**Kick-off: wrist-driven printed hand**

A rehabilitation institute wants a wrist-driven, 3D printed prosthetic right hand. It is for people who have lost the fingers and thumb but keep a mobile wrist and part of the palm. The institute's workshop, with hand tools and a drill, will fit, trim and repair it. We expect to make 30 a year. It is a cheap product: price decides how many people get one.

**Use**
- Cradle 0.5 kg in the fingers, and pinch small things.
- No charging. It opens by itself when the wrist goes back.
- Full closing takes at most 35° of wrist movement, and ends no more than 10° past a straight wrist. The wearer can extend the wrist 35° and give 3 N m.
- Each digit's closing point can be trimmed on the wearer with a simple hand tool.

**Reference wearer**
- Wrist 56 mm wide.
- Remaining hand 60 mm wide, 40 mm thick at the heel, reaching 50 mm past the wrist's axis.
- Forearm 65 mm wide, 110 mm behind that axis.

**Size**
- At most 190 mm from wrist axis to fingertip.
- At most 100 mm wide without the thumb, to pass a sleeve.
- Rigid parts end within 130 mm behind the wrist, to leave the elbow free.
- At most 250 g.

**Strength, without breaking**
- 110 N from a bar hooked in the four fingers. This is a strength rating; the wearer need not hold it.
- 25 N backward or 30 N sideways at the middle of one fingertip's pad.
- 100 N at the knuckles, leaning on the open hand.

**Surroundings**
- Sweat, rain, and 60 °C in a parked car.
- Nothing may pinch the skin.

We are a small prototype and short-run house. We have printing, machining, sheet and cutting equipment, and the usual outside suppliers for moulding, casting, fasteners, textiles and rubber.

## Design

**1. What the loads become at the joints**

I put the knuckles 84 mm ahead of the wrist's axis. Leaning with 100 N there makes 100 × 0.084 = 8.4 N m, nearly three times what the wearer's own wrist gives. The hand therefore needs a solid stop when open.

On a straight finger the middle of the pad is 73 mm from the knuckle. A side load of 30 N gives 2.2 N m there, and 25 N backward gives 1.8 N m. These two cases size the fingers. The 0.5 kg does not.

**2. Getting a fist out of 30° of wrist**

Motors need charging. A rigid linkage to each of ten joints is heavy and can't give way round an object. I use one 1 mm nylon cord per digit, running from the forearm through the palm's shell and under both joints of the digit.

- The finger cords enter the palm 38 mm above the wrist's axis. Thirty degrees draws them 21 mm, about what a full fist takes. A mean lever of 25 mm would draw only 13 mm and leave the hand half open.
- The thumb needs less, so its cord enters lower and is drawn about 9 mm.
- A third finger joint would need cord that the stroke doesn't have. The fingertip is one piece, with its pad bent down 32°.
- The stroke runs from 27° of extension to 3° of flexion, so the wearer holds things with a nearly straight wrist.

**3. Full opening, paid for in grip**

Sharing 3 N m among five cords gives 3000 / (4 × 40 + 18) ≈ 17 N each. Some 135° of bends at a friction of 0.25 leave 9 N. At the closed knuckle the cord pulls about 10 mm from the pivot, and a 2 mm elastic, by then stretched further, pulls back with about 3 N at 4.8 mm. That leaves (9 × 10 − 3 × 4.8) / 73 ≈ 1 N at the middle of a fingertip's pad.

Longer cord arms would grip harder but would not close within the stroke. I add bought gel caps for friction, but whether the light grip is enough must be tested. The elastics open the digits and don't cross the wrist.

**4. A wrist that hinges freely and stops hard**

The palm's 5 mm ears lie outside the gauntlet's 4.6 mm arms. A 5 mm aluminium binding post joins each pair. Every barrel is 0.4 mm longer than the stack between its seats, so tightening can't clamp a joint.

A stop on the ears, 12 mm from the axis, would take 350 N a side. I put two lugs on the palm's bridge against two buttresses on the gauntlet's back, with a lever of 41 mm. Each takes 102 N on about 27 mm², or 4 MPa. A tongue of the palm's liner runs under them to keep skin out.

**5. One knuckle post for four fingers**

Fingers stand at 19.5 mm pitch. Four separate 15 mm posts with their heads would be 18.2 mm long each, leaving 1.3 mm between heads and no lug to carry them. One 75 mm post runs through five lugs instead.

The links' rear tongues are 10.2 mm wide, so the side load becomes a couple of 2200 / 10.2 ≈ 215 N in the eye. A tongue as wide as the 16 mm finger would leave lugs of only 2.7 mm. Mine are 8.5 mm between fingers and 4 mm outside, of which the seats for the post's heads leave 2.5 mm.

**6. A palm in two halves, with the thumb on the lower one**

A one-piece palm would be printed round a cavity full of support. I split it at the rim, so both halves lie flat on the bed. The thumb's pivot lies below the rim, so its boss belongs to the lower plate, blended in with a 3 mm radius.

The wearer closes the hand by pushing on this plate. 3 N m is 88 N at the pad's middle, 34 mm from the axis; I size for 200 N. The plate is 4.4 mm thick at the wrist end and a little over 2 mm at its thinnest, on six sunk screws.

**7. Trimming five cords on the arm**

Plain knots can't be trimmed on a wearer. Each cord is tied to a square pin in a block on the gauntlet. A screw from behind cuts its thread in the pin and moves it 7 mm each way from the middle. All of the wearer's effort on one cord is 3000 / 40 = 75 N, so I take 80 N for a pin.

The pins are drawn at an example setting, with the index let out 4.5 mm; the thumb then meets the side of the middle fingertip. A balancing beam between the cords would let the fingers settle round an object, but adds height and parts under the sleeve. I leave it out, and only cord stretch and soft caps even out the grip.

**8. ABS prints and plain bought parts**

Thirty hands a year never repay moulds for eleven different shapes. Powder-printed nylon would ease the links but costs more per hand. Filament-printed ABS is cheap and stands 60 °C, where PLA softens. Where a piece is pulled or bent, its layers should run along the load, and each piece needs a flat face to lie on.

Posts, screws, caps, strap, cord and elastic are bought. The finger cords run in open grooves on the back of the palm, over bends of 12 mm radius, and leave the links and fingertips over lips of 2.5 mm.

**Making**
- Gauntlet, palm and plate: printed on their rims.
- Links and fingertips: printed on their flat backs, the links solid.
- Tensioner block, keeper and pins: printed solid.
- Pivot bores: drilled after printing.
- Liners and pads: cut flat from foam sheet and glued in.

**Assembly**
1. Join each fingertip to its link, knot both cords in the pad, and pull the cap over the knots.
2. Pin the thumb into the plate's boss and glue on the palm pad.
3. Glue the liner into the palm and screw on the plate.
4. Set the fingers between the lugs and push the long post through until its knurl bites.
5. Fit pins and screws in the block. Slide it into the gauntlet, then snap in the keeper.
6. Line the gauntlet, hinge it to the palm, and cover the inner post heads with foam.
7. Tie elastics and cords, and thread the strap.

For service, a fingertip comes off with one short post and the two knots under its cap, and the four fingers with the long post and their knots.

**Check against the brief**
- Closing stroke: met up to the pinch of thumb and middle finger, 30° of the 35° allowed, ending 3° past straight where 10° is the limit. A full fist takes all the cord that the stroke draws, and is to be tested. If stretch keeps it open, the 5° left draw some 3 mm more.
- Wrist extension: met, 27° of the 35° available.
- No charging: met. Opening by itself: to be tested with cord friction.
- Cradling 0.5 kg, and pinching: to be tested. About 1 N per fingertip is the main weakness, and smooth objects may slip. The palm's bends eat nearly half the pull; if a pinch fails, they must turn the cord less or be lined.
- Trimming: 7 mm each way. A slim driver has to pass under the strap, which is to be tested on a worn hand.
- Wearer's fit: met. 60 mm between the wrist pads for a 56 mm wrist, 61 mm between the thumb cord's pillar and the screw boss opposite for a 60 mm hand, 41 mm for its 40 mm heel, some 60 mm ahead of the axis for its 50 mm reach, and 73 mm at the gauntlet's rear before the foam, for a 65 mm forearm.
- Reach: met, 171 mm of 190 mm, with cap.
- Width: met, 88 mm over the wrist screws, and at most 97 mm with the thumb's boss, of 100 mm.
- Rigid length on the forearm: met, 112 mm of 130 mm.
- Mass: met, an estimated 184 g of 250 g, with sparse infill.
- 110 N hook: to be tested. The palm's rim has the least reserve. The wearer can hold an estimated 40 to 55 N before the hand opens.
- 30 N sideways: to be tested, with little margin. I estimate 34 MPa in a link's rear eye, against about 35 MPa for the print along its layers. That leaves 3%, less than prints scatter: before release the 10.2 mm tongue must grow into the 8.5 mm lugs beside it.
- 25 N backward: to be tested, with the palm's thin outer lugs nearly as highly stressed. They must thicken too, on a wider knuckle bar with a longer post.
- 100 N leaning: 4 MPa on the stop's faces; the whole path is to be tested.
- 200 N on the plate, my own figure: to be tested. The screw seats are the weak place.
- Sweat and rain: ABS, aluminium and nylon stand them. Plain steel may rust, so the eleven small screws are stainless steel, at a slightly higher price.
- 60 °C: met by the ABS, which softens near 100 °C; glue and elastics are to be tested.
- Skin: foam covers the wrist posts' inner heads and the gap under the stop; to be tested on wearers.
- Price: not costed. Print hours, bought parts and fitting have to be priced for 30 a year before we commit to this design.

design.py (build123d, millimetres) builds the pieces and their assembly, and ends with product, the parts list, where each made piece names the folder of its shop programs. Its other words: bodies: what moves as one, the first standing still; joins: how the copies of a body hold; joints: a tree, each at 0 in the pose drawn; holds_by: the pair that keeps a setting, or hand, or load; stops: copies that meet at the end of a range; couples: gears, screws, belts and cables; cables: drawn only; order: each copy with the way it comes from, and how far; show: about six seconds of the product at work; stands: false if it is held, hung or bolted down; in_place: wound, tied or threaded where it sits; carries: the load of its use; yearly: how many are made in a year; spec: the ratings, loads, sizes and flows of such a product; tools: tool points with their payload. Part 1 of 2:

FILE: design.py
"""Every piece has X toward the fingertips, Y along its hinge and Z out of the back of the hand. Flexion is positive about Y."""

import math

from build123d import *


# Skeleton
PALM_L = 84  # wrist axis to knuckle axis
FINGER_PITCH = 19.5
FINGERS = ("little", "ring", "middle", "index")
DIGITS = (*FINGERS, "thumb")
LINK_L, THUMB_LINK_L = 33, 28  # pivot to pivot
SHANK_L, LITTLE_SHANK_L, THUMB_SHANK_L = 29, 25, 19  # outer pivot to the bend of the pad
THUMB_AT = (13.5, 43, -17.3)  # in the boss at the heel of the hand
THUMB_SPREAD, THUMB_ROLL, THUMB_DROOP = 70, 57, 8  # open, the thumb stands out sideways; it is rolled so that it closes forward, down and inward

# Joints, in degrees: how far each goes from its open stop, and how far it is bent as drawn
# The wrist counts from rim to rim. The forearm lies along the gauntlet's sloping back, and the hand midway between plate and sloping roof,
# so the wearer's own wrist is straight at -19: it works from 27 degrees of extension to 3 of flexion.
WRIST_REST, WRIST_TRAVEL, WRIST_BENT = -46, 30, 25
KNUCKLE_TRAVEL, MIDDLE_TRAVEL = 100, 78
THUMB_TRAVEL, THUMB_TIP_TRAVEL = 60, 45
BENT = {"little": (64, 28), "ring": (63, 35), "middle": (66, 49), "index": (41, 36), "thumb": (48, 22)}
LEAN, WRIST_HEIGHT = 4, 141.7

# Binding posts and their bores
BARREL_D, BORE_D, THUMB_BORE_D, THREAD_D, THREAD_PITCH = 5, 5.3, 5.1, 4, 0.7
HEAD_D, HEAD_H, HEAD_RIM, HEAD_SEAT_D = 9.5, 1.6, 0.6, 10
SCREW_L, THREAD_DEPTH, DRIVER_SLOT, SLOT_TURN = 6, 7.5, 1, 70
WRIST_POST_L, DIGIT_POST_L, KNUCKLE_POST_L = 9, 15, 75
KNURL_D, KNURL_L = 5.38, 2.5  # under the knuckle post's plain head, so that it can't spin with its screw
END_PLAY = 0.4  # a barrel is longer than its stack, so tightening cannot clamp a joint
SIDE_PLAY, SWING_PLAY, LEAD_IN = 0.4, 0.5, 0.4

# Cords
TENDON_D, ELASTIC_D, CHANNEL_D, ELASTIC_WAY_D, KNOT_D, KNOT_POCKET_D = 1, 2, 2.2, 2.4, 4.5, 5
MOUTH_D, MOUTH_L, ELASTIC_MOUTH_D = 4, 3.5, 3.2
TENDON_Z, ELASTIC_Z = 3.5, 4.8  # the middles of the channels, under and over the pivots
GUIDE_X, LIP_R = 10, 2.5  # in a fingertip the tendon runs free for this far from the pivot, then over a round lip
LINK_GUIDE_X = (8.5, 3)  # the same at a link's two pivots: these lips set the tendon's arms, and so how much of it a digit takes
HUB_R, HUB_GROOVE_W = ELASTIC_Z - ELASTIC_D / 2, 2

# Digits
FINGER_W, FORK_W, FINGER_R, TONGUE_W = 16, 18, 7, 7.4
KNUCKLE_TONGUE_W, THUMB_TONGUE_W = 10.2, 8.8  # the rear tongues, whose eyes bear a side load over the digit's whole length
LUG_R = FINGER_R + SWING_PLAY
FORK_GAP, FORK_DEPTH, FORK_ROOT_R = TONGUE_W + 2 * SIDE_PLAY, 8.2, 1.5
STOP_FROM, HEEL_L = 2.5, 6.3  # how far from the pivot's level the faces of the stops begin, and where a heel's face ends
SHOULDER_R, SHOULDER_X, SHOULDER_LEAN = 0.6, 7.4, KNUCKLE_TRAVEL - 90
BACK_BEVEL, BELLY_R = 1.4, 2
SHANK_ROWS = [(-0.45, FORK_W - 0.6, -10, 3.5, 2), (0.15, FORK_W, -8.5, 3.5, 2.5), (0.62, 15.6, -6.5, 4.5, 5)]  # (share of the shank, width, belly, radius above, radius below)
PAD_BEND, PAD_L, PAD_R, PAD_END_R, PAD_NOSE_R, PAD_HEEL_L, NECK_W = 32, 26.5, 6.8, 5.6, 5.3, 5, 14.6  # the pad tapers from PAD_R to PAD_END_R
ELASTIC_SLOT_END, BELLY_POCKET_W, BELLY_POCKET_TOP, GUIDE_L = 16, 10.6, 4.2, 3.5
BELLY_POCKET_END, PAD_CORE, PAD_CORE_Z, PAD_CORE_L = 3, (7.4, 3.6), -2.2, 18  # short of the bend; from there a core runs into the pad
LINK_POCKET, LINK_POCKET_Y = (20.5, 3.7), 4.2  # (shorter than the link by, width)
ELASTIC_KNOT_S, TENDON_KNOT_S, KNOT_Z = 8, 17, 3.2  # along the pad, and above its axis
CAP_WALL, CAP_GRIP, CAP_FROM, CAP_BEAD = 1, 0.2, 1, 0.6  # the cap is moulded 3% under the pad and stretched on over the knots
STUD_W, STUD_H, STUD_PITCH = 1.3, 0.4, 1.7

# Palm: rows are (x, half width, top, fullness)
RIM_Z = -LUG_R
PALM_ROWS = [(9, 38.5, 39.5, 3), (20, 39.5, 41.5, 3.15), (31, 39.8, 40.5, 2.8), (42, 39.5, 38, 2.55), (53, 39, 34, 2.6), (64, 38.7, 27.5, 2.9), (74, 38.2, 16.3, 4), (83, 37.2, 7, 4.4)]
PALM_WIDEST_Z, PALM_TUCK = 1, 2.2  # below its widest line the flank turns in toward the plate
PALM_REAR = [(11, RIM_Z - 1), (11, 11), (16, 27), (17, 50)]
PALM_ROOM_HALF, PALM_ROOM_R, PALM_ROOM_TOP, PALM_ROOM_TUCK = 36, 21, 35, 20  # and how steeply its sides turn in, to a thick rim
PALM_KINK_X, PALM_SLOPE = 39, 25
PALM_ROOM_END, PALM_END_LEAN, PALM_END_R = 69, 17.5, 7  # the smooth wall ahead of the wearer's hand, at the rim
BAR_POCKET_W, BAR_POCKET_PITCH, BAR_POCKET = 11.4, 19, [(71.2, RIM_Z - 1), (74, RIM_Z - 1), (74, 13), (65, 22), (62.5, 19.3)]  # and their side view
LUG_POCKET_W, LUG_POCKET = 5, [(73, RIM_Z - 1), (79, RIM_Z - 1), (79, 7), (73, 13.5)]  # they run on into the three middle lugs
KNUCKLE_W, KNUCKLE_BAR_L, EDGE_R = 77.5, 8, 1.5
EAR_OUT, EAR_T, EAR_BORE_D = 42, 5, 5.2
EAR_ROWS, EAR_EDGE_R = [(4, 37, 41.7, 7.3), (11, 36.5, 41.7, 12.5), (23, 34, 41, 10.5), (35, 33, 37, 3)], 3  # the root blends into the dome: (x, inside, outside, top)
EAR_PAD = [(7, RIM_Z, 2), (7, LUG_R, 2), (-5, LUG_R, 7), (-11, RIM_Z, 3.5)]  # (x, z, corner radius)
ARM_SWING_R = 14  # inside each ear, for the gauntlet's arm
WINDOW, WINDOW_R = [(0.5, 13.5), (23.5, 21), (23.5, 15.5), (20, 14.5)], 1.5  # (down the slope from the kink, half width): its front corners run on
APRON, APRON_HALF = [(57, 29.1), (59.7, 29.1), (70, 21.8), (62, 37), (57, 37)], 15.5  # between them the back is sunk toward the knuckles; side view
SCOOP_HALF, SCOOP_R, SCOOP_Z = 13, 2.5, 38  # the back is sunk between bridge and window
RIB_W, RIB_EDGE_R, RIB = 7.4, 2.4, [(22, 18, 35.2), (35, 21.1, 34.3), (47, 23.6, 31.4), (57, 25.8, 25.4), (65, 28.4, 16.4), (70, 30.5, 4)]
SHOULDER_SLOT, SHOULDER_SLOT_ON = (22, 3.5), Plane((44.5, 30.5, 28.5), x_dir=(6, 1, -3), z_dir=(2, 6, 6))
ANCHOR_TILT = 29  # of each elastic's way up to its knot behind the knuckle
PALM_KNOT_X, THUMB_KNOT_X = -17, -12.5  # behind the pivot
FLANK_HOLES, FLANK_HOLE_D = [(51, 3), (53, -2)], 2.5
BRIDGE_X, BRIDGE_END, BRIDGE_Z, BRIDGE_Y = 15.5, 25, 38, (-17, -3, 3, 17)  # where the fingers' tendons leave the palm
TENDON_CRESTS = {"inner": [(40, 37.2), (61, 27.5)], "outer": [(41, 36.5), (61, 25)]}  # (x, z) of the two bends on the back
GROOVE_SIDE = [(CHANNEL_D / 2, 0), (CHANNEL_D / 2, 1.6), (3.2, 4), (3.2, 7)]  # (beside, above the tendon): its edges are chamfered
CREST_R, SOCKET_LIP = 12, (-11, -5.1)  # a straight riser leads down from the second to the lip behind the pivot
THUMB_WAY, THUMB_BEND_R = [(9.5, 32.8, 19.5), (16.5, 34.5, 14.5)], 5  # the thumb's tendon enters lower, and so is drawn less far
PILLAR, PILLAR_W, PILLAR_R = [(RIM_Z - 1, 10, 17.5, 29.5), (22.8, 11.5, 20, 30)], 8, 2  # it runs down inside a pillar by the ear: (z, rear, front, inside)

# Thumb boss: a ball on the heel of the hand that tapers to a smaller one round the pivot
BOSS_AT, BOSS_R, BOSS_NOSE_R, BOSS_BACK_RELIEF = (11, 32, -13), 12.5, 10, 68
BOSS_ROOT_R = 3  # it blends into the plate, which takes every knock on the thumb
BOSS_HEAD_WAY_D, BOSS_KNOT_ROLL = 12.5, -30  # the knot's pocket opens away from the rim
BOSS_HOLES = {"tendon": ((18.4, 27.2, -21.8), 4, 1.2), "elastic": ((11.5, 20.6, -18), 3, 0.6)}  # through which each cord is threaded: (mouth, bore, depth of its countersink)

# Palm plate: rows are (x, half width, underside, fullness). It carries the palm's flanks on, round under the hand.
PLATE_ROWS = [(16, 38, -18.2, 1.9), (27, 38.3, -17.7, 1.9), (39, 38, -16.9, 1.95), (50, 37.6, -16.2, 2.05), (59, 37.2, -15, 2.3), (67, 36.8, -12.8, 3.2), (74, 36.4, -10, 4)]
PLATE_REAR = PLATE_ROWS[0][0]
DISH_X, DISH_R, DISH_END_R, DISH_DEPTH, DISH_EDGE_R = 50.5, 86, 28, 6.3, 1.2  # a trough, open toward the wrist, that rises from DISH_X on
VENT_D, VENT_PITCH, VENT_FROM, VENT_ROWS = 3, 9, 23, (5, 6, 5, 6, 5)  # holes in each row
FRONT_VENT_D, FRONT_VENT_PITCH, FRONT_VENT_X, FRONT_VENTS = 5.5, 12, 62, 3
PLATE_REAR_SCREWS = [(x, side * 34.5) for side, places in ((-1, (21.5, 36)), (1, (27.5, 36))) for x in places]  # beside the heel of the hand, and clear of the thumb's boss
PLATE_FRONT_SCREWS = [(70, side * 32.8) for side in (-1, 1)]
PLATE_SCREWS = PLATE_REAR_SCREWS + PLATE_FRONT_SCREWS
PLATE_LAND_T, PLATE_BOSS_R = 3, 2.7
PLATE_SCREW_D, PLATE_SCREW_L, PLATE_HOLE_D, PLATE_PILOT_D, PLATE_PILOT_L = 2.5, 16, 2.8, 2, 13.7

# Gauntlet
ARM_OUT, ARM_IN = EAR_OUT - EAR_T - SIDE_PLAY, 32
WRIST_Y = EAR_OUT + END_PLAY / 2 - WRIST_POST_L / 2  # the middle of each wrist post; the rim of its head is sunk in the arm
ARM_L, ARM_BORE_D = 22, 5.1
GAUNTLET_L = 112
GAUNTLET_ROWS = [(-GAUNTLET_L, 39.5, 25, 2.1), (-90, 38.5, 28, 2.15), (-68, 37.4, 29.5, 2.3), (-47, 36.2, 30.2, 2.48), (-25, 35.7, 34, 2.75), (-3, 35.8, 40, 2.95)]
GAUNTLET_FRONT = [(-7, RIM_Z - 1), (-7, 8), (-16, 21), (-24, 31), (-27, 48)]
BACK_AT, BACK_SLOPE, BACK_FLARE = (-48, 0, 24), 6.5, 3  # the inside of the back, behind the waist
ARM_ROOM_HALF, ARM_ROOM_R, MOUTH_TOP = 33.3, 24, 36.5
STRAP_SLOTS, STRAP_SLOT_Z, STRAP_SLOT_W = [(-53, 19, 1.9), (-70.5, 9, 1), (-92.5, 27, 1)], -0.5, 4  # (x, length, corner radius)
SIDE_VENT_AT, SIDE_VENT_TILT, SIDE_VENT, SIDE_VENT_PITCH = (-71, 34, 8.5), 25, (8, 3.5), 10.5
THUMB_CORD_AT = (-24.5, 23.5, 29.8)  # where the thumb's tendon lies on the front edge
BED_T, BED_H, SKIN_EDGE_R = 2.4, 13, 0.8

# Wrist stop: two lugs on the palm's bridge butt on two buttresses on the gauntlet's back, between the tendons and outside the room for the limb
STOP_AT, STOP_TILT, STOP_EDGE_R = (-22.5, 0, 36.2), 17, 1  # the middle of the faces on the gauntlet, and the slope of the thrust
STOP_LUG = [(0, 5.5, 11.8, -2.4, 2.4), (14, 5.3, 15, -2.6, 3)]  # (along the thrust, inside, outside, underside, top)
STOP_BUTTRESS = [(0, 5.8, 11.5, -2.4, 2.4), (-4, 5.8, 11, -4.4, 2.4), (-24, 6.4, 8.6, -3.4, -1.2)]

# Tensioner
BLOCK_FRONT, BLOCK_L, BLOCK_W, BLOCK_H, BLOCK_WALL = -29, 28, 34, 8.6, 2.5
DOVETAIL_OUT, DOVETAIL_LAND, DOVETAIL_H, SLIDE_PLAY = 1.6, 1.2, 2.8, 0.25
PIN_W, PIN_L, PIN_PITCH, PIN_Z, PIN_TAKE_UP = 4.6, 32, 6.4, 4.7, 7
PIN_BAR_R, PIN_EYE_D, PIN_PILOT_D, PIN_PILOT_L = 1.7, 2, 1.7, 23
PIN_BAR_X = PIN_L - 2
PIN_LET_OUT = {"little": 2.5, "ring": 2, "middle": 0, "index": 4.5, "thumb": 0}
TENSION_SCREW_D, TENSION_SCREW_L, TENSION_HOLE_D, TENSION_HEAD_D, TENSION_HEAD_H = 2.2, 25, 2.5, 4.2, 1.8
KEEPER_T, KEEPER_RECESS, KEEPER_HOLE_D, KEEPER_LEAD_IN, KEEPER_RAMP = 3.4, 2, 3.4, 0.6, (2, 1)
CATCH_L, CATCH_W, CATCH_SLIT, BARB_W, BARB_H = 17, 8, 1, 3, 0.7
RAIL_Y, RAIL_R, RAIL_L = 18.2, 3.4, 40
BED_WINDOWS, BED_WINDOW_W, BED_WINDOW_SPAN = [(12, 19, 2), (38, 22, 3)], 7.5, 23  # under the block and the pins: (ahead of the block's rear, length, how many)
TROUGH_R, TROUGH = 3, [(-1, 0.2, 32), (24, 0.2, 32), (64, 5.8, 36)]  # (ahead of the block, floor, width)

# Soft goods
FOAM_T = 2
PALM_LINER_L, PALM_LINER_WRAP, PALM_LINER_FOLD_R = (16, 15), 50, 16
PALM_LINER_FLAT, PALM_LINER_LEAD = PALM_ROOM_HALF - PALM_ROOM_R, PALM_LINER_FOLD_R * math.tan(math.radians(PALM_SLOPE / 2))
LINER_TONGUE_L = 19  # the palm liner's flat middle runs on under the wrist's stop, and keeps the skin out of it
ARM_LINER_FROM, ARM_LINER_L, ARM_LINER_WRAP = -2, 60, 66
PALM_PAD_T, PALM_PAD_X, PALM_PAD_WRAP, PAD_VENT_D = 6, 17.5, 40, 4.5  # it leaves 41 mm for the heel of the hand; its thickness is chosen at the fitting
WRIST_PAD, WRIST_PAD_X = (26, 14), -2
STRAP_W, STRAP_PAD_W, STRAP_T = 13, 25, 1.5
STRAP_X, STRAP_Y, STRAP_CROSSING = -99.3, 37.4, 6  # where it passes through the rear slots
STRAP_PILE, STRAP_RIBS = 0.8, 64  # the outer turn shows its looped face, in ribs
STRAP_UNDERSIDE, STRAP_SLING = -35, [(-90, 33.4, -25), (-124, 34.6, -34)]  # of the outer turn at the gauntlet's end; the inner turn: (x, half width, underside)
STRAP_EDGES = {  # each turn from the side: (z, front edge, rear edge). It slips back under the arm, where the inner turn widens to a pad.
    "outer": [(z, x, x - STRAP_W) for z, x in ((36, -100), (12, -98), (-8, -101), (-26, -112), (-45, -129))],
    "inner": [(STRAP_SLOT_Z, STRAP_X + STRAP_W / 2, STRAP_X - STRAP_W / 2), (-9, -95.5, -109), (-21, -97, -116), (-37, -97, -97 - STRAP_PAD_W)],
}

# Where the pieces lie
HAND = Pos(0, 0, WRIST_HEIGHT) * Rot(0, LEAN - 90, 0)
FOREARM = HAND * Rot(0, -WRIST_REST - WRIST_BENT, 0)
BACK = Pos(BACK_AT) * Rot(0, -BACK_SLOPE, 0)
BLOCK = BACK * Pos(BLOCK_FRONT - BLOCK_L, 0, BED_T)
STOP = Pos(STOP_AT) * Rot(0, -STOP_TILT, 0)
ROOF = Pos(PALM_KINK_X, 0, PALM_ROOM_TOP)
FLOOR = Pos(PALM_PAD_X, 0, RIM_Z - DISH_DEPTH + DISH_R) * Rot(180 + PALM_PAD_WRAP / 2, 0, 0) * Pos(0, 0, DISH_R)
FORKS = {name: Pos(PALM_L, (k - 1.5) * FINGER_PITCH, 0) for k, name in enumerate(FINGERS)}
FORKS["thumb"] = Pos(THUMB_AT) * Rot(0, 0, THUMB_SPREAD) * Rot(-THUMB_ROLL, 0, 0) * Rot(0, THUMB_DROOP, 0)
TILTS = {**dict.fromkeys(FINGERS, ANCHOR_TILT), "thumb": 0}
ANCHORS = {name: FORKS[name] * Rot(0, TILTS[name], 0) for name in DIGITS}
KNOT_X = {**dict.fromkeys(FINGERS, PALM_KNOT_X), "thumb": THUMB_KNOT_X}
LENGTHS = {**dict.fromkeys(FINGERS, (LINK_L, SHANK_L)), "little": (LINK_L, LITTLE_SHANK_L), "thumb": (THUMB_LINK_L, THUMB_SHANK_L)}
TRAVELS = {name: (THUMB_TRAVEL, THUMB_TIP_TRAVEL) if name == "thumb" else (KNUCKLE_TRAVEL, MIDDLE_TRAVEL) for name in DIGITS}
LINKS = {name: HAND * FORKS[name] * Rot(0, BENT[name][0], 0) for name in DIGITS}
TIPS = {name: LINKS[name] * Pos(LENGTHS[name][0], 0, 0) * Rot(0, BENT[name][1], 0) for name in DIGITS}
PIN_Y = {name: (k - 2) * PIN_PITCH for k, name in enumerate(DIGITS)}

BASE = (Align.CENTER, Align.CENTER, Align.MIN)
HANGING = (Align.CENTER, Align.CENTER, Align.MAX)


def pad_place(shank_l):
    return Pos(shank_l, 0, 0) * Rot(0, PAD_BEND, 0)


def arch_points(half, base, top, fullness, count=14):
    """Points of half a superellipse, from one foot over the top to the other."""
    points = []
    for k in range(count + 1):
        c, s = math.cos(k * math.pi / count), math.sin(k * math.pi / count)
        r = (abs(c) ** fullness + abs(s) ** fullness) ** (-1 / fullness)
        points.append((half * r * c, base + (top - base) * r * s))
    return points


def dome(rows, base=RIM_Z - 1, tuck=0):
    """A smooth solid through arches that spring from the level base; with a tuck they run on below it, and turn in, past the rim."""
    with BuildPart() as body:
        for x, half, top, fullness in rows:
            with BuildSketch(Plane.YZ.offset(x)):
                with BuildLine():
                    foot = [(half - tuck * share**2, base + (RIM_Z - 1 - base) * share) for share in (1, 0.5) if tuck]
                    points = [*foot, *arch_points(half, base, top, fullness), *[(-y, z) for y, z in foot[::-1]]]
                    add(Edge.make_spline(points, parameters=list(range(len(points)))))
                    Line(points[-1], points[0])
                make_face()
        loft()
        split(bisect_by=Plane.XY.offset(RIM_Z), keep=Keep.TOP if top > base else Keep.BOTTOM)
    return body.part


def vault(half, radius, depth=70):
    """The section of a room for the limb: a flat top through the origin, round shoulders, upright sides."""
    with BuildSketch(mode=Mode.PRIVATE) as section:
        Rectangle(2 * half, depth, align=(Align.CENTER, Align.MAX))
        fillet(section.vertices().group_by(Axis.Y)[-1], radius)
    return section.sketch


def stop_profile(length, shoulder, corner):
    """A round-ended bar with a square shoulder behind and above its pivot: the stop of an open joint."""
    with BuildSketch(mode=Mode.PRIVATE) as profile:
        Polygon((0, 0), (0, FINGER_R), (-shoulder, FINGER_R), (-shoulder, STOP_FROM), (-FINGER_R + 0.2, 0), align=None)
        fillet(profile.vertices().sort_by_distance((-shoulder, FINGER_R))[0], corner)
        with Locations((length / 2, 0)):
            SlotCenterToCenter(length, 2 * FINGER_R)
    return profile.sketch


def lug(length, width):
    """A bar with round ends and eased edges, from its pivot at the origin toward -X."""
    with BuildPart() as bar:
        with BuildSketch(Plane.XZ):
            with Locations((-length / 2, 0)):
                SlotCenterToCenter(length, 2 * LUG_R)
        extrude(amount=width / 2, both=True)
        fillet(bar.faces().filter_by(Plane.XZ).edges(), EDGE_R)
    return bar.part


def pivot_bore(post_l, d=BORE_D):
    """The bore along Y for a binding post, with a seat for each head and a lead-in under it."""
    seat = (post_l - END_PLAY) / 2
    with BuildPart() as bore:
        with BuildSketch():
            half = [(d / 2, seat - LEAD_IN), (d / 2 + LEAD_IN, seat), (HEAD_SEAT_D / 2, seat), (HEAD_SEAT_D / 2, seat + 6), (0, seat + 6)]
            Polygon(*[(r, -y) for r, y in half[::-1]], *half, align=None)
        revolve(axis=Axis.Y)
    return bore.part


def elastic_anchor(name, roll=0):
    """The elastic's way from the rear wall of a socket, and the pocket for its knot."""
    slant = math.radians(TILTS[name])
    with BuildPart() as pocket:
        with Locations((0, 0, -KNOT_POCKET_D / 2)):
            Cylinder(KNOT_POCKET_D / 2, 2 * KNOT_POCKET_D, rotation=(0, 0, 90), align=BASE)
        fillet(pocket.edges().sort_by(Axis.Z)[0], KNOT_D / 2)
    with BuildPart() as room:
        with Locations(Rot(0, TILTS[name], 0) * Pos(KNOT_X[name], 0, ELASTIC_Z)):
            with Locations(Rot(0, 90, 0)):
                Cylinder(ELASTIC_WAY_D / 2, -KNOT_X[name], rotation=(0, 0, 45), align=BASE)
            add(pocket.part, rotation=(roll, 0, 0))
        with Locations((-LUG_R, 0, (ELASTIC_Z + LUG_R * math.sin(slant)) / math.cos(slant))):
            Sphere(ELASTIC_MOUTH_D / 2)
    return room.part


def finger_socket():
    """The slot in which a link's tongue swings, whose rear wall is its open stop, with the tendon's mouth and the elastic's anchor."""
    anchor, gap = elastic_anchor("index"), KNUCKLE_TONGUE_W + 2 * SIDE_PLAY
    with BuildPart() as room:
        with Locations((-LUG_R, 0, 0)):
            Box(3 * LUG_R, gap, 5 * LUG_R, align=(Align.MIN, Align.CENTER, Align.CENTER))
        with Locations(Rot(0, KNUCKLE_TRAVEL, 0)):  # closed, the tongue leans back past square
            Box(2 * LUG_R, gap, 2 * LUG_R, align=(Align.MIN, Align.CENTER, Align.CENTER))
        with Locations((0, 0, SOCKET_LIP[1] + 0.3)):
            Box(-2 * SOCKET_LIP[0], CHANNEL_D + 1, LUG_R, align=HANGING)
        add(anchor)
    return room.part


def tendon_corners(name):
    """The corners of a tendon's way through the palm, from its rear mouth to its digit's socket."""
    lip, end = [(FORKS[name] * Pos(x, 0, SOCKET_LIP[1])).position for x in (SOCKET_LIP[0], -FINGER_R)]
    if name == "thumb":
        return [*map(Vector, THUMB_WAY), lip, end]
    y = BRIDGE_Y[FINGERS.index(name)]
    side = [(BRIDGE_X, BRIDGE_Z), *TENDON_CRESTS["outer" if name in FINGERS[::3] else "inner"], (lip.X, lip.Z), (end.X, end.Z)]
    return [Vector(x, y + (lip.Y - y) * (x - BRIDGE_X) / (PALM_L - GUIDE_X - BRIDGE_X), z) for x, z in side]  # straight, as seen from above


def tendon_bends(name):
    """Where each bend of a tendon's way begins and ends, each with the tendon's heading there."""
    corners, bends = tendon_corners(name), []
    radii = [*([THUMB_BEND_R] if name == "thumb" else [CREST_R] * 2), LIP_R + CHANNEL_D / 2]
    for before, corner, after, radius in zip(corners, corners[1:], corners[2:], radii):
        into, out = (corner - before).normalized(), (after - corner).normalized()
        lead = radius * math.tan(math.radians(into.get_angle(out) / 2))
        bends.append(((corner - into * lead, into), (corner + out * lead, out)))
    return bends


def tendon_path(here, bends):
    with BuildLine(mode=Mode.PRIVATE) as path:
        for (start, into), (end, _) in bends:
            Line(here, start)
            here = TangentArc(start, end, tangent=into) @ 1
    return path.line


def tendon_way(name):
    """The room for a tendon: under the bridge, along an open groove on the back and down the riser. The thumb's is a short bore."""
    corners, bends = tendon_corners(name), tendon_bends(name)
    ahead = corners[1] - corners[0]
    across = Vector(0, 0, 1).cross(ahead)
    with BuildPart() as way:
        with BuildLine():
            add(tendon_path(corners[0], bends))
            Line(bends[-1][1][0], corners[-1])
        with BuildSketch(Plane(corners[0], x_dir=across, z_dir=ahead)):
            Circle(CHANNEL_D / 2) if name == "thumb" else Rectangle(CHANNEL_D, CHANNEL_D)
        sweep()
        if name != "thumb":
            start = corners[0] + ahead * (BRIDGE_END - BRIDGE_X) / ahead.X
            with BuildLine():
                add(tendon_path(start, bends[:-1]))
            with BuildSketch(Plane(start, x_dir=across, z_dir=ahead)):
                Polygon(*GROOVE_SIDE, *[(-y, z) for y, z in GROOVE_SIDE[::-1]], align=None)
            sweep()
        with Locations(Plane(corners[0], x_dir=across, z_dir=ahead)):  # a flared mouth, so that the tendon doesn't chafe
            Cone(MOUTH_D / 2, CHANNEL_D / 2 - 0.1, MOUTH_L, align=BASE)
    return way.part


def wrist_ear():
    """The +Y ear of the palm, with its raised end pad."""
    with BuildPart() as ear:
        with BuildSketch(Plane.XZ.offset(-EAR_OUT)) as pad:
            Polygon(*[corner[:2] for corner in EAR_PAD], align=None)
            for x, z, radius in EAR_PAD:
                fillet(pad.vertices().sort_by_distance((x, z))[0], radius)
        extrude(amount=EAR_T)
        fillet(ear.faces().sort_by(Axis.Y)[-1].edges(), 1)
        for x, inside, outside, top in EAR_ROWS:
            with BuildSketch(Plane.YZ.offset(x)) as section:
                Polygon((inside, RIM_Z - 1), (outside, RIM_Z - 1), (outside, top), (inside, top), align=None)
                fillet(section.vertices().group_by(Axis.X)[-1], EAR_EDGE_R)
        loft()
    return ear.part


def thumb_boss():
    """The round boss for the thumb. Its nose is cut back for the link's shoulders, and the flat under it stops them closed."""
    toward = Vector(THUMB_AT) - Vector(BOSS_AT)
    flank = math.degrees(math.acos((BOSS_R - BOSS_NOSE_R) / toward.length))
    closed = SHOULDER_LEAN - THUMB_TRAVEL
    with BuildPart() as boss:
        with BuildSketch(Plane(BOSS_AT, x_dir=toward, z_dir=toward.cross(Vector(0, 0, 1)))):
            with BuildLine():
                nose, ball = CenterArc((toward.length, 0), BOSS_NOSE_R, 0, flank), CenterArc((0, 0), BOSS_R, flank, 180 - flank)
                Line(nose @ 1, ball @ 0)
                Line(ball @ 1, nose @ 0)
            make_face()
        revolve(axis=Axis(BOSS_AT, toward))
        with BuildSketch(Plane(FORKS["thumb"] * Plane.XZ.location)):
            with BuildLine():
                cheek = CenterArc((0, 0), LUG_R, closed, BOSS_BACK_RELIEF - closed)
                Polyline(cheek @ 1, cheek @ 1 + cheek % 1 * 2 * BOSS_R, cheek @ 0.5 * 4, cheek @ 0 - cheek % 0 * 2 * BOSS_R, cheek @ 0)
            make_face()
        extrude(amount=2 * BOSS_R, both=True, mode=Mode.SUBTRACT)
        fillet(boss.edges(Select.NEW), SKIN_EDGE_R)
    return boss.part


def thumb_socket():
    """The slot in the boss for the link's tongue, with the tendon's mouth, the elastic's anchor and a threading hole to each."""
    side, anchor = Plane(FORKS["thumb"] * Plane.XZ.location), FORKS["thumb"] * elastic_anchor("thumb", BOSS_KNOT_ROLL)
    ends = {"tendon": tendon_corners("thumb")[-2], "elastic": (ANCHORS["thumb"] * Pos(THUMB_KNOT_X, 0, ELASTIC_Z)).position}
    with BuildPart() as room:
        with BuildSketch(side):
            with BuildLine():
                floor = CenterArc((0, 0), LUG_R, 180, 90 - THUMB_TRAVEL)
                land = floor @ 1 * FINGER_R / LUG_R + floor % 1 * STOP_FROM  # closed, the tongue's belly bears from here on
                Polyline(floor @ 1, land, land + floor % 1 * 2 * LUG_R, (2 * LUG_R, 2 * LUG_R), (-LUG_R, 2 * LUG_R), floor @ 0)
            make_face()
        extrude(amount=THUMB_TONGUE_W / 2 + SIDE_PLAY, both=True)
        with BuildSketch(side):
            x, z = SOCKET_LIP
            Polygon((x, z + 0.3), (x, z - CHANNEL_D), (x / 2, z - 2 * CHANNEL_D), (x / 2, -2 * BOSS_R), (0, -2 * BOSS_R), (0, z + 0.3), align=None)
        extrude(amount=(CHANNEL_D + 1) / 2, both=True)
        with Locations(FORKS["thumb"] * Pos(-LUG_R, 0, LUG_R)):  # the cheeks end level with the link's back
            Box(3 * LUG_R, 2 * BOSS_R, BOSS_R, align=(Align.MIN, Align.CENTER, Align.MIN))
        add(anchor)
        for cord, (mouth, d, sink) in BOSS_HOLES.items():
            inward = ends[cord] - Vector(mouth)
            with Locations(Plane(mouth, z_dir=inward)):
                Cylinder(d / 2, inward.length, align=BASE)
                with Locations((0, 0, sink)):
                    Cone(1.5 * d, d / 2, d, align=HANGING)
        with Locations(*[post_at(FORKS["thumb"], DIGIT_POST_L, side) for side in (-1, 1)]):  # a flared way in for each head
            Cone(HEAD_D / 2, BOSS_HEAD_WAY_D / 2, HEAD_H, align=BASE)
            with Locations((0, 0, HEAD_H)):
                Cylinder(BOSS_HEAD_WAY_D / 2, BOSS_NOSE_R, align=BASE)
    return room.part


def stop_jaws(rows):
    """One half of the wrist's stop: a pair of tapering struts along X, with their faces at the origin."""
    with BuildPart() as jaws:
        for x, inside, outside, underside, top in rows:
            with BuildSketch(Plane.YZ.offset(x)):
                with Locations((inside, underside)):
                    RectangleRounded(outside - inside, top - underside, STOP_EDGE_R, align=Align.MIN)
        loft(ruled=True)
        mirror(about=Plane.XZ)
    return jaws.part


def make_palm():
    shell, section, ear = dome(PALM_ROWS, PALM_WIDEST_Z, PALM_TUCK), Plane.YZ * vault(PALM_ROOM_HALF, PALM_ROOM_R), wrist_ear()
    bar, socket = Pos(PALM_L, 0, 0) * lug(KNUCKLE_BAR_L, KNUCKLE_W), finger_socket()
    stop_lugs = Rot(0, -WRIST_REST, 0) * STOP * stop_jaws(STOP_LUG)
    sockets, ways = [FORKS[name] * socket for name in FINGERS], [tendon_way(name) for name in DIGITS]
    bores = [Pos(PALM_L, 0, 0) * pivot_bore(KNUCKLE_POST_L), *[Pos(0, side * WRIST_Y, 0) * pivot_bore(WRIST_POST_L, EAR_BORE_D) for side in (-1, 1)]]
    with BuildPart() as bosses:  # they stand out of the walls, for the plate's screws
        with BuildSketch(Plane.XY.offset(RIM_Z + PLATE_PILOT_L + EDGE_R)):
            for x, y in PLATE_REAR_SCREWS:
                SlotCenterPoint((x, math.copysign(EAR_OUT, y)), (x, y), 2 * PLATE_BOSS_R)
        extrude(amount=-2 * PLATE_PILOT_L)
        fillet(bosses.edges().group_by(Axis.Z)[-1], EDGE_R)
    with BuildPart() as room:  # for the wearer's hand
        extrude(ROOF * Rot(0, PALM_SLOPE, 0) * section, PALM_L, both=True)
        end = Plane(Pos(PALM_ROOM_END, 0, RIM_Z) * Rot(0, 90 - PALM_END_LEAN, 0))
        split(bisect_by=end, keep=Keep.BOTTOM)
        fillet(room.faces().sort_by(Axis(end.origin, end.z_dir))[-1].edges().sort_by(Axis.Z)[1:], PALM_END_R)
        extrude(ROOF * section, PALM_KINK_X, both=True, mode=Mode.INTERSECT)
        for side in (-1, 1):
            split(bisect_by=Plane(Pos(0, side * PALM_ROOM_HALF, 0) * Rot(side * (90 - PALM_ROOM_TUCK), 0, 0)))
        add(bosses.part, mode=Mode.SUBTRACT)
        Cylinder(ARM_SWING_R, 2 * (EAR_OUT - EAR_T), rotation=(90, 0, 0))  # and for the gauntlet's arms
    with BuildPart() as ribs:
        with BuildLine():
            crest = Spline(RIB)
        with BuildSketch(Plane(crest @ 0, x_dir=Vector(0, 0, 1).cross(crest % 0), z_dir=crest % 0)):
            RectangleRounded(RIB_W, RIB_W, RIB_EDGE_R)
        sweep()
        mirror(about=Plane.XZ)
    with BuildPart() as vents:  # one in each shoulder, square to the wall
        with BuildSketch(SHOULDER_SLOT_ON):
            SlotOverall(*SHOULDER_SLOT)
        extrude(amount=LUG_R, both=True)
        mirror(about=Plane.XZ)
    with BuildPart() as pillar:
        for z, rear, front, inside in PILLAR:
            with BuildSketch(Plane.XY.offset(z)):
                with Locations((rear, inside)):
                    RectangleRounded(front - rear, PILLAR_W, PILLAR_R, align=Align.MIN)
        loft(ruled=True)
        fillet(pillar.edges().group_by(Axis.Z)[-1], EDGE_R)
    with BuildPart() as palm:
        add(shell)
        with BuildSketch(Plane.XZ):  # the rear edge leans forward, clear of the gauntlet
            with BuildLine():
                Spline(PALM_REAR[1:])
                Polyline(PALM_REAR[-1], (0, PALM_REAR[-1][1]), (0, PALM_REAR[0][1]), *PALM_REAR[:2])
            make_face()
        extrude(amount=PALM_L, both=True, mode=Mode.SUBTRACT)
        fillet(palm.edges().filter_by(lambda edge: edge.bounding_box().max.X < PALM_REAR[-1][0] + 2 and edge.bounding_box().max.Z > 0), EDGE_R)
        add([*ribs.solids(), bar, *stop_lugs.solids(), ear, ear.mirror(Plane.XZ)])
        add(room.part, mode=Mode.SUBTRACT)
        add(pillar.part)
        split(bisect_by=Plane.XY.offset(RIM_Z))
        for side, width, pitch in ((BAR_POCKET, BAR_POCKET_W, BAR_POCKET_PITCH), (LUG_POCKET, LUG_POCKET_W, FINGER_PITCH)):  # pockets between the tendons' risers
            with BuildSketch(*[Plane.XZ.offset(k * pitch) for k in (-1, 0, 1)]):
                Polygon(*side, align=None)
            extrude(amount=width / 2, both=True, mode=Mode.SUBTRACT)
        with BuildSketch(Plane(ROOF * Rot(0, PALM_SLOPE, 0)).offset(-4)) as window:
            Polygon(*[(x, -y) for x, y in WINDOW], *WINDOW[::-1], align=None)
            fillet(window.vertices(), WINDOW_R)
        extrude(amount=2 * LUG_R, mode=Mode.SUBTRACT)
        with BuildSketch(Plane.XZ):
            with Locations((BRIDGE_END + 1, SCOOP_Z)):
                RectangleRounded(PALM_KINK_X, LUG_R, SCOOP_R, align=Align.MIN)
        extrude(amount=SCOOP_HALF, both=True, mode=Mode.SUBTRACT)
        with BuildSketch(Plane.XZ):
            Polygon(*APRON, align=None)
        extrude(amount=APRON_HALF, both=True, mode=Mode.SUBTRACT)
        add(vents.part, mode=Mode.SUBTRACT)
        with BuildSketch(Plane.XZ):
            with Locations(*FLANK_HOLES):
                Circle(FLANK_HOLE_D / 2)
        extrude(amount=PALM_L, both=True, mode=Mode.SUBTRACT)
        with Locations(*[(x, y, RIM_Z) for x, y in PLATE_SCREWS]):
            Cylinder(PLATE_PILOT_D / 2, PLATE_PILOT_L, align=BASE, mode=Mode.SUBTRACT)
        add([*sockets, *bores], mode=Mode.SUBTRACT)
        add(ways, mode=Mode.SUBTRACT)
    return palm.part


def block_section(play=0, height=BLOCK_H):
    """The tensioner block from behind, with its dovetail foot."""
    half = BLOCK_W / 2 + play
    with BuildSketch(mode=Mode.PRIVATE) as section:
        side = [(half + DOVETAIL_OUT, 0), (half + DOVETAIL_OUT, DOVETAIL_LAND), (half, DOVETAIL_H), (half, height)]
        Polygon(*side, *[(-y, z) for y, z in side[::-1]], align=None)
        fillet(section.vertices().group_by(Axis.Y)[-1], EDGE_R)
    return section.sketch


def make_gauntlet():
    shell, buttresses = dome(GAUNTLET_ROWS), STOP * stop_jaws(STOP_BUTTRESS)
    run = GAUNTLET_L + BACK_AT[0] + 10
    sections = [
        BACK * Pos(-run, 0, 0) * (Plane.YZ * vault(ARM_ROOM_HALF + run * math.tan(math.radians(BACK_FLARE)), ARM_ROOM_R)),
        BACK * (Plane.YZ * vault(ARM_ROOM_HALF, ARM_ROOM_R)),
        Pos(0, 0, MOUTH_TOP) * (Plane.YZ * vault(ARM_IN, ARM_ROOM_R)),
    ]
    with BuildPart() as room:  # for the forearm
        loft(sections, ruled=True)
    bed, wrist_bore = BLOCK * Pos(BLOCK_L, 0, 0) * (Plane.YZ * block_section(SLIDE_PLAY, BED_H)), pivot_bore(WRIST_POST_L, ARM_BORE_D)
    with BuildPart() as rails:  # they carry the dovetail's lips
        with Locations(*[BLOCK * Pos(BLOCK_L / 2, side * RAIL_Y, 0.2) * Rot(0, 90, 0) for side in (-1, 1)]):
            Cylinder(RAIL_R, RAIL_L)
        fillet(rails.edges().filter_by(GeomType.CIRCLE), RAIL_R - 0.6)
    with BuildPart() as vents:  # three in each side, square to the wall
        with BuildSketch(Plane(Pos(SIDE_VENT_AT) * Rot(SIDE_VENT_TILT - 90, 0, 0))):
            with GridLocations(SIDE_VENT_PITCH, 0, 3, 1):
                SlotOverall(*SIDE_VENT)
        extrude(amount=LUG_R, both=True)
        mirror(about=Plane.XZ)
    with BuildPart() as gauntlet:
        add([shell, *rails.solids()])
        with BuildSketch(Plane.XZ):  # the front edge sweeps back from the arms
            with BuildLine():
                Spline(GAUNTLET_FRONT[1:])
                Polyline(GAUNTLET_FRONT[-1], (0, GAUNTLET_FRONT[-1][1]), (0, GAUNTLET_FRONT[0][1]), *GAUNTLET_FRONT[:2])
            make_face()
        extrude(amount=PALM_L, both=True, mode=Mode.SUBTRACT)
        add(room.part, mode=Mode.SUBTRACT)
        bounds = [(edge, edge.bounding_box()) for edge in gauntlet.edges()]  # rear edge, front edge and rim lie by the skin
        fillet([edge for edge, box in bounds if box.max.X < 1 - GAUNTLET_L or box.min.X > GAUNTLET_FRONT[-1][0] - 1 or box.max.Z < RIM_Z + 0.1], SKIN_EDGE_R)
        for side in (-1, 1):
            with BuildSketch(Plane.XZ.offset(side * ARM_IN)):  # wrist arm
                Polygon((-ARM_L, RIM_Z), (0, RIM_Z), (0, LUG_R), (-ARM_L + 6, LUG_R), align=None)
                Circle(LUG_R)
            extrude(amount=side * (ARM_OUT - ARM_IN))
        add([Pos(0, side * WRIST_Y, 0) * wrist_bore for side in (-1, 1)], mode=Mode.SUBTRACT)
        with BuildSketch(Plane.XZ):  # strap slots
            for x, length, radius in STRAP_SLOTS:
                with Locations((x, STRAP_SLOT_Z)):
                    RectangleRounded(length, STRAP_SLOT_W, radius)
        extrude(amount=PALM_L, both=True, mode=Mode.SUBTRACT)
        add(vents.part, mode=Mode.SUBTRACT)
        extrude(bed, -2 * BLOCK_L, mode=Mode.SUBTRACT)  # dovetail for the tensioner, open to the rear
        with Locations(BLOCK * Pos(-KEEPER_T, 0, 0)):  # its lips end square behind the keeper
            Box(BLOCK_L, BLOCK_W + 2 * (DOVETAIL_OUT + SLIDE_PLAY + LEAD_IN), BED_H, align=(Align.MAX, Align.CENTER, Align.MIN), mode=Mode.SUBTRACT)
        for x, z, width in TROUGH:  # for the pins and tendons
            with BuildSketch(Plane(BLOCK * Pos(BLOCK_L + x, 0, z) * Plane.YZ.location)):
                RectangleRounded(width, BED_H, TROUGH_R, align=(Align.CENTER, Align.MIN))
        loft(ruled=True, mode=Mode.SUBTRACT)
        add(buttresses.solids())
        with BuildSketch(Plane(BLOCK)):  # the liner breathes through the tensioner's bed
            for x, length, count in BED_WINDOWS:
                with Locations((x, 0)), GridLocations(0, BED_WINDOW_SPAN / (count - 1), 1, count):
                    RectangleRounded(length, BED_WINDOW_W, TROUGH_R)
        extrude(amount=2 * BED_T, both=True, mode=Mode.SUBTRACT)
        with Locations(BLOCK * Pos(CATCH_L - KEEPER_T, 0, 0)), GridLocations(0, CATCH_W + CATCH_SLIT, 1, 2):  # the catch behind the block
            Box(2 * CATCH_L, CATCH_SLIT, 4 * BED_T, align=(Align.MAX, Align.CENTER, Align.CENTER), mode=Mode.SUBTRACT)
        with BuildSketch(Plane(BLOCK * Pos(-KEEPER_T - SLIDE_PLAY, 0, 0) * Plane.XZ.location)):
            Polygon((0, -1), (0, BARB_H), (-1, BARB_H), (-3, 0), (-3, -1), align=None)
        extrude(amount=BARB_W / 2, both=True)
    return gauntlet.part


def tendon_lip(start, end):
    """The side view of the bar that holds a tendon in its digit, with a round lip at each end."""
    with BuildSketch(mode=Mode.PRIVATE) as bar:
        with Locations((start, -TENDON_Z - CHANNEL_D / 2)):
            RectangleRounded(end - start, FINGER_W, LIP_R, align=(Align.MIN, Align.MAX))
    return bar.sketch


def link(length, bore_d, rear_w):
    profile, rear_profile = [stop_profile(reach, LUG_R, SHOULDER_R) for reach in (length, length / 3)]
    bar = tendon_lip(LINK_GUIDE_X[0], length - LINK_GUIDE_X[1])
    with BuildSketch() as hubs:  # the elastic rides over each, and the open digit's tendon under it
        Circle(HUB_R)
        Polygon((0, 0), (0, 0.1 - HUB_R), (length / 2 - 1, 0), align=None)
        mirror(about=Plane.YZ.offset(length / 2))
    with BuildPart() as piece:
        with BuildSketch():  # oval body with a flat back
            with Locations((length / 2, 0)):
                Ellipse(length / 2 + 1, FINGER_W / 2)
        extrude(amount=FINGER_R, both=True)
        fillet(piece.edges().group_by(Axis.Z)[0], BELLY_R)
        chamfer(piece.edges().group_by(Axis.Z)[-1], BACK_BEVEL)
        with BuildSketch(Plane.XZ):  # closed, the rear shoulders bear under the palm's lugs; the front ones stop the fingertip both ways
            Circle(LUG_R + SWING_PLAY)
            Rectangle(2 * LUG_R, 2 * FINGER_W, rotation=SHOULDER_LEAN)
            with Locations((length, 0)):
                Rectangle(2 * SHOULDER_X, 2 * FINGER_W)
        extrude(amount=FINGER_W, both=True, mode=Mode.SUBTRACT)
        extrude(Plane.XZ * profile, TONGUE_W / 2, both=True)  # tongues
        extrude(Plane.XZ * rear_profile, rear_w / 2, both=True)
        with BuildSketch(Plane.XZ):  # cord grooves round each hub, and the tendon's channel
            with Locations((-ELASTIC_Z, 0), (length + ELASTIC_Z, 0)):
                Rectangle(2 * LUG_R, 2 * FINGER_W)
            with Locations((0, CHANNEL_D / 2 - TENDON_Z)):
                Rectangle(length, FINGER_R, align=(Align.MIN, Align.MAX))
            add([hubs.sketch, bar], mode=Mode.SUBTRACT)
        extrude(amount=HUB_GROOVE_W / 2, both=True, mode=Mode.SUBTRACT)
        with Locations(Pos(length / 2, 0, ELASTIC_Z) * Rot(0, 90, 0)):  # channel for the elastic
            Cylinder(ELASTIC_WAY_D / 2, length - HUB_R, mode=Mode.SUBTRACT)
        with BuildSketch(Plane.XY.offset(ELASTIC_Z)):  # the belly is hollow on each side of the channels
            with Locations(*[(length / 2 + 0.5, side * LINK_POCKET_Y) for side in (-1, 1)]):
                SlotOverall(length - LINK_POCKET[0], LINK_POCKET[1])
        extrude(amount=-FINGER_W, mode=Mode.SUBTRACT)
        with Locations(*[Pos(x, side * width / 2, 0) * Rot(-90 * side, 0, 0) for x, width in ((0, rear_w), (length, TONGUE_W)) for side in (-1, 1)]):
            CounterSinkHole(bore_d / 2, bore_d / 2 + LEAD_IN, TONGUE_W, 90)
    return piece.part


def make_finger_link():
    return link(LINK_L, BORE_D, KNUCKLE_TONGUE_W)


def make_thumb_link():
    return link(THUMB_LINK_L, THUMB_BORE_D, THUMB_TONGUE_W)


def tip_cords(shank_l):
    """Where the elastic and the tendon enter a fingertip, and where each is knotted."""
    mouths = (Vector(ELASTIC_SLOT_END - 3, 0, ELASTIC_Z), Vector(GUIDE_X + LIP_R / 2, 0, -TENDON_Z - 0.1))
    return [(mouth, (pad_place(shank_l) * Pos(s, 0, KNOT_Z)).position) for mouth, s in zip(mouths, (ELASTIC_KNOT_S, TENDON_KNOT_S))]

def tip(shank_l, travel, bore_d):
    pad, bore, bar = pad_place(shank_l), pivot_bore(DIGIT_POST_L, bore_d), tendon_lip(GUIDE_X, shank_l)
    straight = stop_profile(2 * shank_l, SHOULDER_X, EDGE_R)
    heel = [Vector(corner).rotate(Axis.Z, travel) for corner in ((0.2 - FINGER_R, 0), (-SHOULDER_X, -STOP_FROM), (-SHOULDER_X, -HEEL_L))]
    with BuildSketch() as profile:  # closed, the heel of each cheek bears on the link's shoulder
        add(straight)
        Polygon((0, 0), *[(corner.X, corner.Y) for corner in heel], (GUIDE_X + GUIDE_L + 1, 0.1 - FINGER_R), align=None)
    with BuildPart() as core:
        with BuildSketch(Plane.YZ):
            SlotOverall(*PAD_CORE)
        extrude(amount=PAD_HEEL_L + 1 + PAD_CORE_L)
        fillet(core.edges().group_by(Axis.X)[-1], EDGE_R)
    with BuildPart() as piece:
        crown = FINGER_R + 0.8
        stations = [(Pos(share * shank_l, 0, 0), width, belly, crown, above, below) for share, width, belly, above, below in SHANK_ROWS]
        stations.append((pad * Pos(CAP_FROM - 0.2, 0, 0), NECK_W, -NECK_W / 2, NECK_W / 2, PAD_R - 0.3, PAD_R))
        for place, width, belly, back, above, below in stations:  # shank
            with BuildSketch(Plane(place * Plane.YZ.location)) as section:
                with Locations((0, (back + belly) / 2)):
                    Rectangle(width, back - belly)
                fillet(section.vertices().group_by(Axis.Y)[0], below)
                fillet(section.vertices().group_by(Axis.Y)[-1], above)
        loft()
        extrude(Plane.XZ * profile.sketch, FINGER_W, both=True, mode=Mode.INTERSECT)  # flat back, round heel
        with BuildSketch(Plane(pad)) as outline:  # pad
            Polygon((-PAD_HEEL_L, 0), (PAD_L, 0), (PAD_L, PAD_END_R), (0, PAD_R), (-PAD_HEEL_L, PAD_R / 2), align=None)
            fillet(outline.vertices().group_by(Axis.X)[-1].sort_by(Axis.Y)[-1], PAD_NOSE_R)
        revolve(axis=Axis(pad.position, pad.x_axis.direction))
        with BuildSketch():  # fork, rounded at the cheeks' roots
            RectangleRounded(2 * FORK_DEPTH, FORK_GAP, FORK_ROOT_R)
            Rectangle(FINGER_W, FORK_GAP, align=(Align.MAX, Align.CENTER))
        extrude(amount=FINGER_W, both=True, mode=Mode.SUBTRACT)
        with BuildSketch(Plane.XZ):  # the tendon's mouth, over a round lip
            with Locations((0, CHANNEL_D / 2 - TENDON_Z)):
                Rectangle(GUIDE_X + LIP_R, FINGER_W / 2, align=(Align.MIN, Align.MAX))
            add(bar, mode=Mode.SUBTRACT)
        extrude(amount=HUB_GROOVE_W / 2, both=True, mode=Mode.SUBTRACT)
        if shank_l > THUMB_SHANK_L:
            with BuildSketch(Plane.XY.offset(BELLY_POCKET_TOP)):  # the belly is open beyond the tendon's guide
                with Locations((GUIDE_X + GUIDE_L, 0)):
                    RectangleRounded(shank_l - GUIDE_X - GUIDE_L - BELLY_POCKET_END, BELLY_POCKET_W, 2.5, align=(Align.MIN, Align.CENTER))
            extrude(amount=-FINGER_W, mode=Mode.SUBTRACT)
            add(pad * Pos(-PAD_HEEL_L - 1, 0, PAD_CORE_Z) * core.part, mode=Mode.SUBTRACT)
        with BuildSketch(Plane.XY.offset(ELASTIC_Z - ELASTIC_WAY_D / 2 - 0.2)):  # slot for the elastic
            SlotOverall(2 * ELASTIC_SLOT_END, ELASTIC_WAY_D + 0.2)
        extrude(amount=FINGER_R, mode=Mode.SUBTRACT)
        for (start, knot), d in zip(tip_cords(shank_l), (ELASTIC_WAY_D, CHANNEL_D)):  # a channel and a knot pocket for each cord
            with Locations(Plane(start, z_dir=knot - start)):
                Cylinder(d / 2, (knot - start).length, align=BASE, mode=Mode.SUBTRACT)
        with Locations(*[pad * Pos(s, 0, KNOT_Z - KNOT_POCKET_D / 2) for s in (ELASTIC_KNOT_S, TENDON_KNOT_S)]):
            Cylinder(KNOT_POCKET_D / 2, PAD_R, align=BASE, mode=Mode.SUBTRACT)
        add(bore, mode=Mode.SUBTRACT)
    return piece.part


def make_fingertip():
    return tip(SHANK_L, MIDDLE_TRAVEL, BORE_D)


def make_little_fingertip():
    return tip(LITTLE_SHANK_L, MIDDLE_TRAVEL, BORE_D)


def make_thumb_tip():
    return tip(THUMB_SHANK_L, THUMB_TIP_TRAVEL, THUMB_BORE_D)


def plate_vents():
    row = VENT_PITCH * math.sin(math.radians(60))
    return [(VENT_FROM + i * row, (j - (count - 1) / 2) * VENT_PITCH) for i, count in enumerate(VENT_ROWS) for j in range(count)]


def make_palm_plate():
    """The underside of the palm. The thumb's boss lies below the rim, and is printed with it, so that both halves lie flat on the bed"""
    belly, boss = dome(PLATE_ROWS, RIM_Z + 0.5), thumb_boss()
    thumb_rooms = [thumb_socket(), tendon_way("thumb"), FORKS["thumb"] * pivot_bore(DIGIT_POST_L, THUMB_BORE_D)]
    dish_axis = Axis((0, 0, RIM_Z + DISH_R - DISH_DEPTH), (1, 0, 0))
    with BuildPart() as plate:
        add(belly)
        for end, radius in ((0, EDGE_R), (-1, SKIN_EDGE_R)):
            fillet(plate.faces().filter_by(Plane.YZ).sort_by(Axis.X)[end].edges().sort_by(Axis.Z)[0], radius)
        add(boss)
        fillet(plate.edges(Select.NEW).filter_by(lambda edge: edge.center().Z < RIM_Z - 0.1), BOSS_ROOT_R)
        split(bisect_by=Plane.XY.offset(RIM_Z), keep=Keep.BOTTOM)
        with BuildSketch(Plane(dish_axis.position, x_dir=(1, 0, 0), z_dir=(0, -1, 0))) as section:  # dished for the heel of the hand
            corner = (DISH_X + DISH_END_R, DISH_R)
            Rectangle(*corner, align=Align.MIN)
            fillet(section.vertices().sort_by_distance(corner)[0], DISH_END_R)
            Rectangle(2 * PLATE_REAR, DISH_R + DISH_EDGE_R + 0.2, align=(Align.CENTER, Align.MIN))  # the edge by the skin is rounded
            fillet(section.vertices().sort_by_distance((PLATE_REAR, DISH_R))[0], DISH_EDGE_R)
        revolve(axis=dish_axis, mode=Mode.SUBTRACT)
        Cylinder(LUG_R + 2 * SWING_PLAY, 4 * EAR_OUT, rotation=(90, 0, 0), mode=Mode.SUBTRACT)  # clear of the gauntlet's arm
        for room in thumb_rooms:
            add(room, mode=Mode.SUBTRACT)
        with Locations(*plate_vents()):
            Hole(VENT_D / 2)
        with Locations((FRONT_VENT_X, 0)), GridLocations(0, FRONT_VENT_PITCH, 1, FRONT_VENTS):
            Hole(FRONT_VENT_D / 2)
        with Locations(*[Pos(x, y, RIM_Z - PLATE_LAND_T) * Rot(180, 0, 0) for x, y in PLATE_SCREWS]):  # the heads are sunk in the round edge
            CounterSinkHole(PLATE_HOLE_D / 2, PLATE_SCREW_D, PLATE_LAND_T, 90)
    return plate.part


def make_tensioner_block():
    section = block_section()
    with BuildPart() as block:
        extrude(Plane.YZ * section, BLOCK_L)
        chamfer(block.faces().sort_by(Axis.X)[-1].edges().group_by(Axis.Z)[0], LEAD_IN)
        with BuildSketch(Plane.YZ.offset(BLOCK_WALL)):
            with Locations(*[(y, PIN_Z) for y in PIN_Y.values()]):
                Rectangle(PIN_W + 2 * SLIDE_PLAY, PIN_W + 2 * SLIDE_PLAY)
        extrude(amount=BLOCK_L, mode=Mode.SUBTRACT)
        with Locations(Plane.YZ), Locations(*[(y, PIN_Z) for y in PIN_Y.values()]):
            Hole(TENSION_HOLE_D / 2)
        Box(3 * BLOCK_L, BARB_W + 2 * SIDE_PLAY, 2 * (BARB_H + SLIDE_PLAY), mode=Mode.SUBTRACT)  # passes over the gauntlet's barb
    return block.part


def make_tensioner_keeper():
    """Follows the block into the dovetail and keeps the screws' heads against it."""
    section = block_section()
    with BuildPart() as keeper:
        extrude(Plane.YZ * section, -KEEPER_T)
        chamfer(keeper.faces().sort_by(Axis.X)[-1].edges(), KEEPER_LEAD_IN)
        with BuildSketch(Plane.XZ):  # a ramp that presses the gauntlet's barb down
            Polygon((-KEEPER_RAMP[0], 0), (0, 0), (0, KEEPER_RAMP[1]), align=None)
        extrude(amount=BARB_W / 2 + SIDE_PLAY, both=True, mode=Mode.SUBTRACT)
        with Locations(Plane.YZ), Locations(*[(y, PIN_Z) for y in PIN_Y.values()]):
            CounterBoreHole(KEEPER_HOLE_D / 2, TENSION_HEAD_D / 2 + SLIDE_PLAY, KEEPER_RECESS)
    return keeper.part


def make_tensioner_pin():
    with BuildPart() as pin:
        Box(PIN_L, PIN_W, PIN_W, align=(Align.MIN, Align.CENTER, Align.CENTER))
        chamfer(pin.faces().filter_by(Axis.X).edges(), LEAD_IN)
        with Locations((PIN_BAR_X, 0, 0)):  # the eye leads the tendon round a bar without an edge
            Torus(PIN_BAR_R + PIN_EYE_D / 2, PIN_EYE_D / 2, rotation=(90, 0, 0), mode=Mode.SUBTRACT)
        with Locations(Plane.YZ):
            Cylinder(PIN_PILOT_D / 2, PIN_PILOT_L, align=BASE, mode=Mode.SUBTRACT)
    return pin.part


def wing(radius, wrap, thickness=FOAM_T):
    """The section of a liner's curved side, which starts level at the origin."""
    with BuildSketch(mode=Mode.PRIVATE) as section:
        with BuildLine():
            outer = CenterArc((0, -radius), radius, 90, -wrap)
            inner = CenterArc((0, -radius), radius - thickness, 90, -wrap)
            Line(outer @ 0, inner @ 0)
            Line(outer @ 1, inner @ 1)
        make_face()
    return section.sketch


def liner_tongue():
    """One side of the palm liner's tongue, from its root to its clipped corner."""
    root = -PALM_LINER_LEAD - PALM_LINER_L[0]
    end = root - LINER_TONGUE_L
    return [(root, PALM_LINER_FLAT - 0.5), (end + FOAM_T, PALM_LINER_FLAT - 0.5), (end, PALM_LINER_FLAT - FOAM_T)]


def make_palm_liner():
    flat, lead, tongue = PALM_LINER_FLAT, PALM_LINER_LEAD, liner_tongue()
    side, slope = Plane.YZ * wing(PALM_ROOM_R, PALM_LINER_WRAP), Rot(0, PALM_SLOPE, 0)
    fold = Pos(-lead, 0, 0) * (Plane.XZ * wing(PALM_LINER_FOLD_R, PALM_SLOPE))
    with BuildPart() as liner:
        extrude(fold, flat - FOAM_T, dir=(0, 1, 0))
        with BuildSketch():
            Polygon((tongue[0][0], 0), *tongue, (tongue[-1][0], 0), align=None)
        extrude(amount=-FOAM_T)
        for place, length in ((Pos(-lead - PALM_LINER_L[0], 0, 0), PALM_LINER_L[0]), (slope * Pos(lead, 0, 0), PALM_LINER_L[1])):
            with Locations(place):
                Box(length, flat, FOAM_T, align=(Align.MIN, Align.MIN, Align.MAX))
            extrude(place * Pos(0, flat, 0) * side, length, dir=place.x_axis.direction)
        mirror(about=Plane.XZ)
    return liner.part


def pad_vents():
    """The plate's vents that the pad lies on: how far each is from the pad's rear edge, and at what angle from its side."""
    return [(x - PALM_PAD_X, PALM_PAD_WRAP / 2 + math.degrees(math.asin(y / DISH_R))) for x, y in plate_vents() if x < DISH_X]


def make_palm_pad():  # on the plate, where the wearer pushes
    section = Plane.YZ * wing(DISH_R, PALM_PAD_WRAP, PALM_PAD_T)
    with BuildPart() as pad:
        extrude(section, DISH_X - PALM_PAD_X, dir=(1, 0, 0))
        with Locations(*[Pos(x, 0, -DISH_R) * Rot(-angle, 0, 0) * Pos(0, 0, DISH_R) for x, angle in pad_vents()]):
            Hole(PAD_VENT_D / 2, 2 * PALM_PAD_T)
    return pad.part


def arm_liner_flat(x):
    """Half the width of the liner's flat middle, x from the gauntlet's waist."""
    return ARM_ROOM_HALF - ARM_ROOM_R - x * math.tan(math.radians(BACK_FLARE))


def make_arm_liner():
    front, rear = [Vector(x, arm_liner_flat(x)) for x in (ARM_LINER_FROM, ARM_LINER_FROM - ARM_LINER_L)]
    side = Pos(rear) * Rot(0, 0, -BACK_FLARE) * (Plane.YZ * wing(ARM_ROOM_R, ARM_LINER_WRAP))
    with BuildPart() as liner:
        with BuildSketch():
            Polygon((rear.X, 0), (front.X, 0), (front.X, front.Y), (rear.X, rear.Y), align=None)
        extrude(amount=-FOAM_T)
        extrude(side, (front - rear).length, dir=(front - rear).normalized())
        mirror(about=Plane.XZ)
    return liner.part


def make_wrist_pad():  # over the inner head of a wrist post
    with BuildPart() as pad:
        with BuildSketch():
            SlotOverall(*WRIST_PAD)
        extrude(amount=-FOAM_T)
    return pad.part


def strap_ring():
    """The inside of the strap's outer turn at the gauntlet's end: over shell and tensioner, and under the forearm."""
    x, half, _, fullness = GAUNTLET_ROWS[0]
    roof = BACK_AT[2] + (x - BACK_AT[0]) * math.tan(math.radians(BACK_SLOPE)) + BED_T + BLOCK_H
    over = [*arch_points(half, RIM_Z - 1, roof, fullness)[:4], (BLOCK_W / 2 + 0.5, roof - 0.2), (BLOCK_W / 2 - 6, roof + 0.5)]
    under = arch_points(half, RIM_Z - 1, STRAP_UNDERSIDE, 2, 8)[1:-1]
    return Edge.make_spline([*over, (0, roof + 0.7), *[(-y, z) for y, z in over[::-1]], *under[::-1]], periodic=True)


def strap_side(turn):
    with BuildSketch(mode=Mode.PRIVATE) as side:
        with BuildLine():
            front, rear = [Spline([(row[k], row[0]) for row in STRAP_EDGES[turn]]) for k in (1, 2)]
            Line(front @ 0, rear @ 0)
            Line(front @ 1, rear @ 1)
        make_face()
    return Plane.XZ * side.sketch
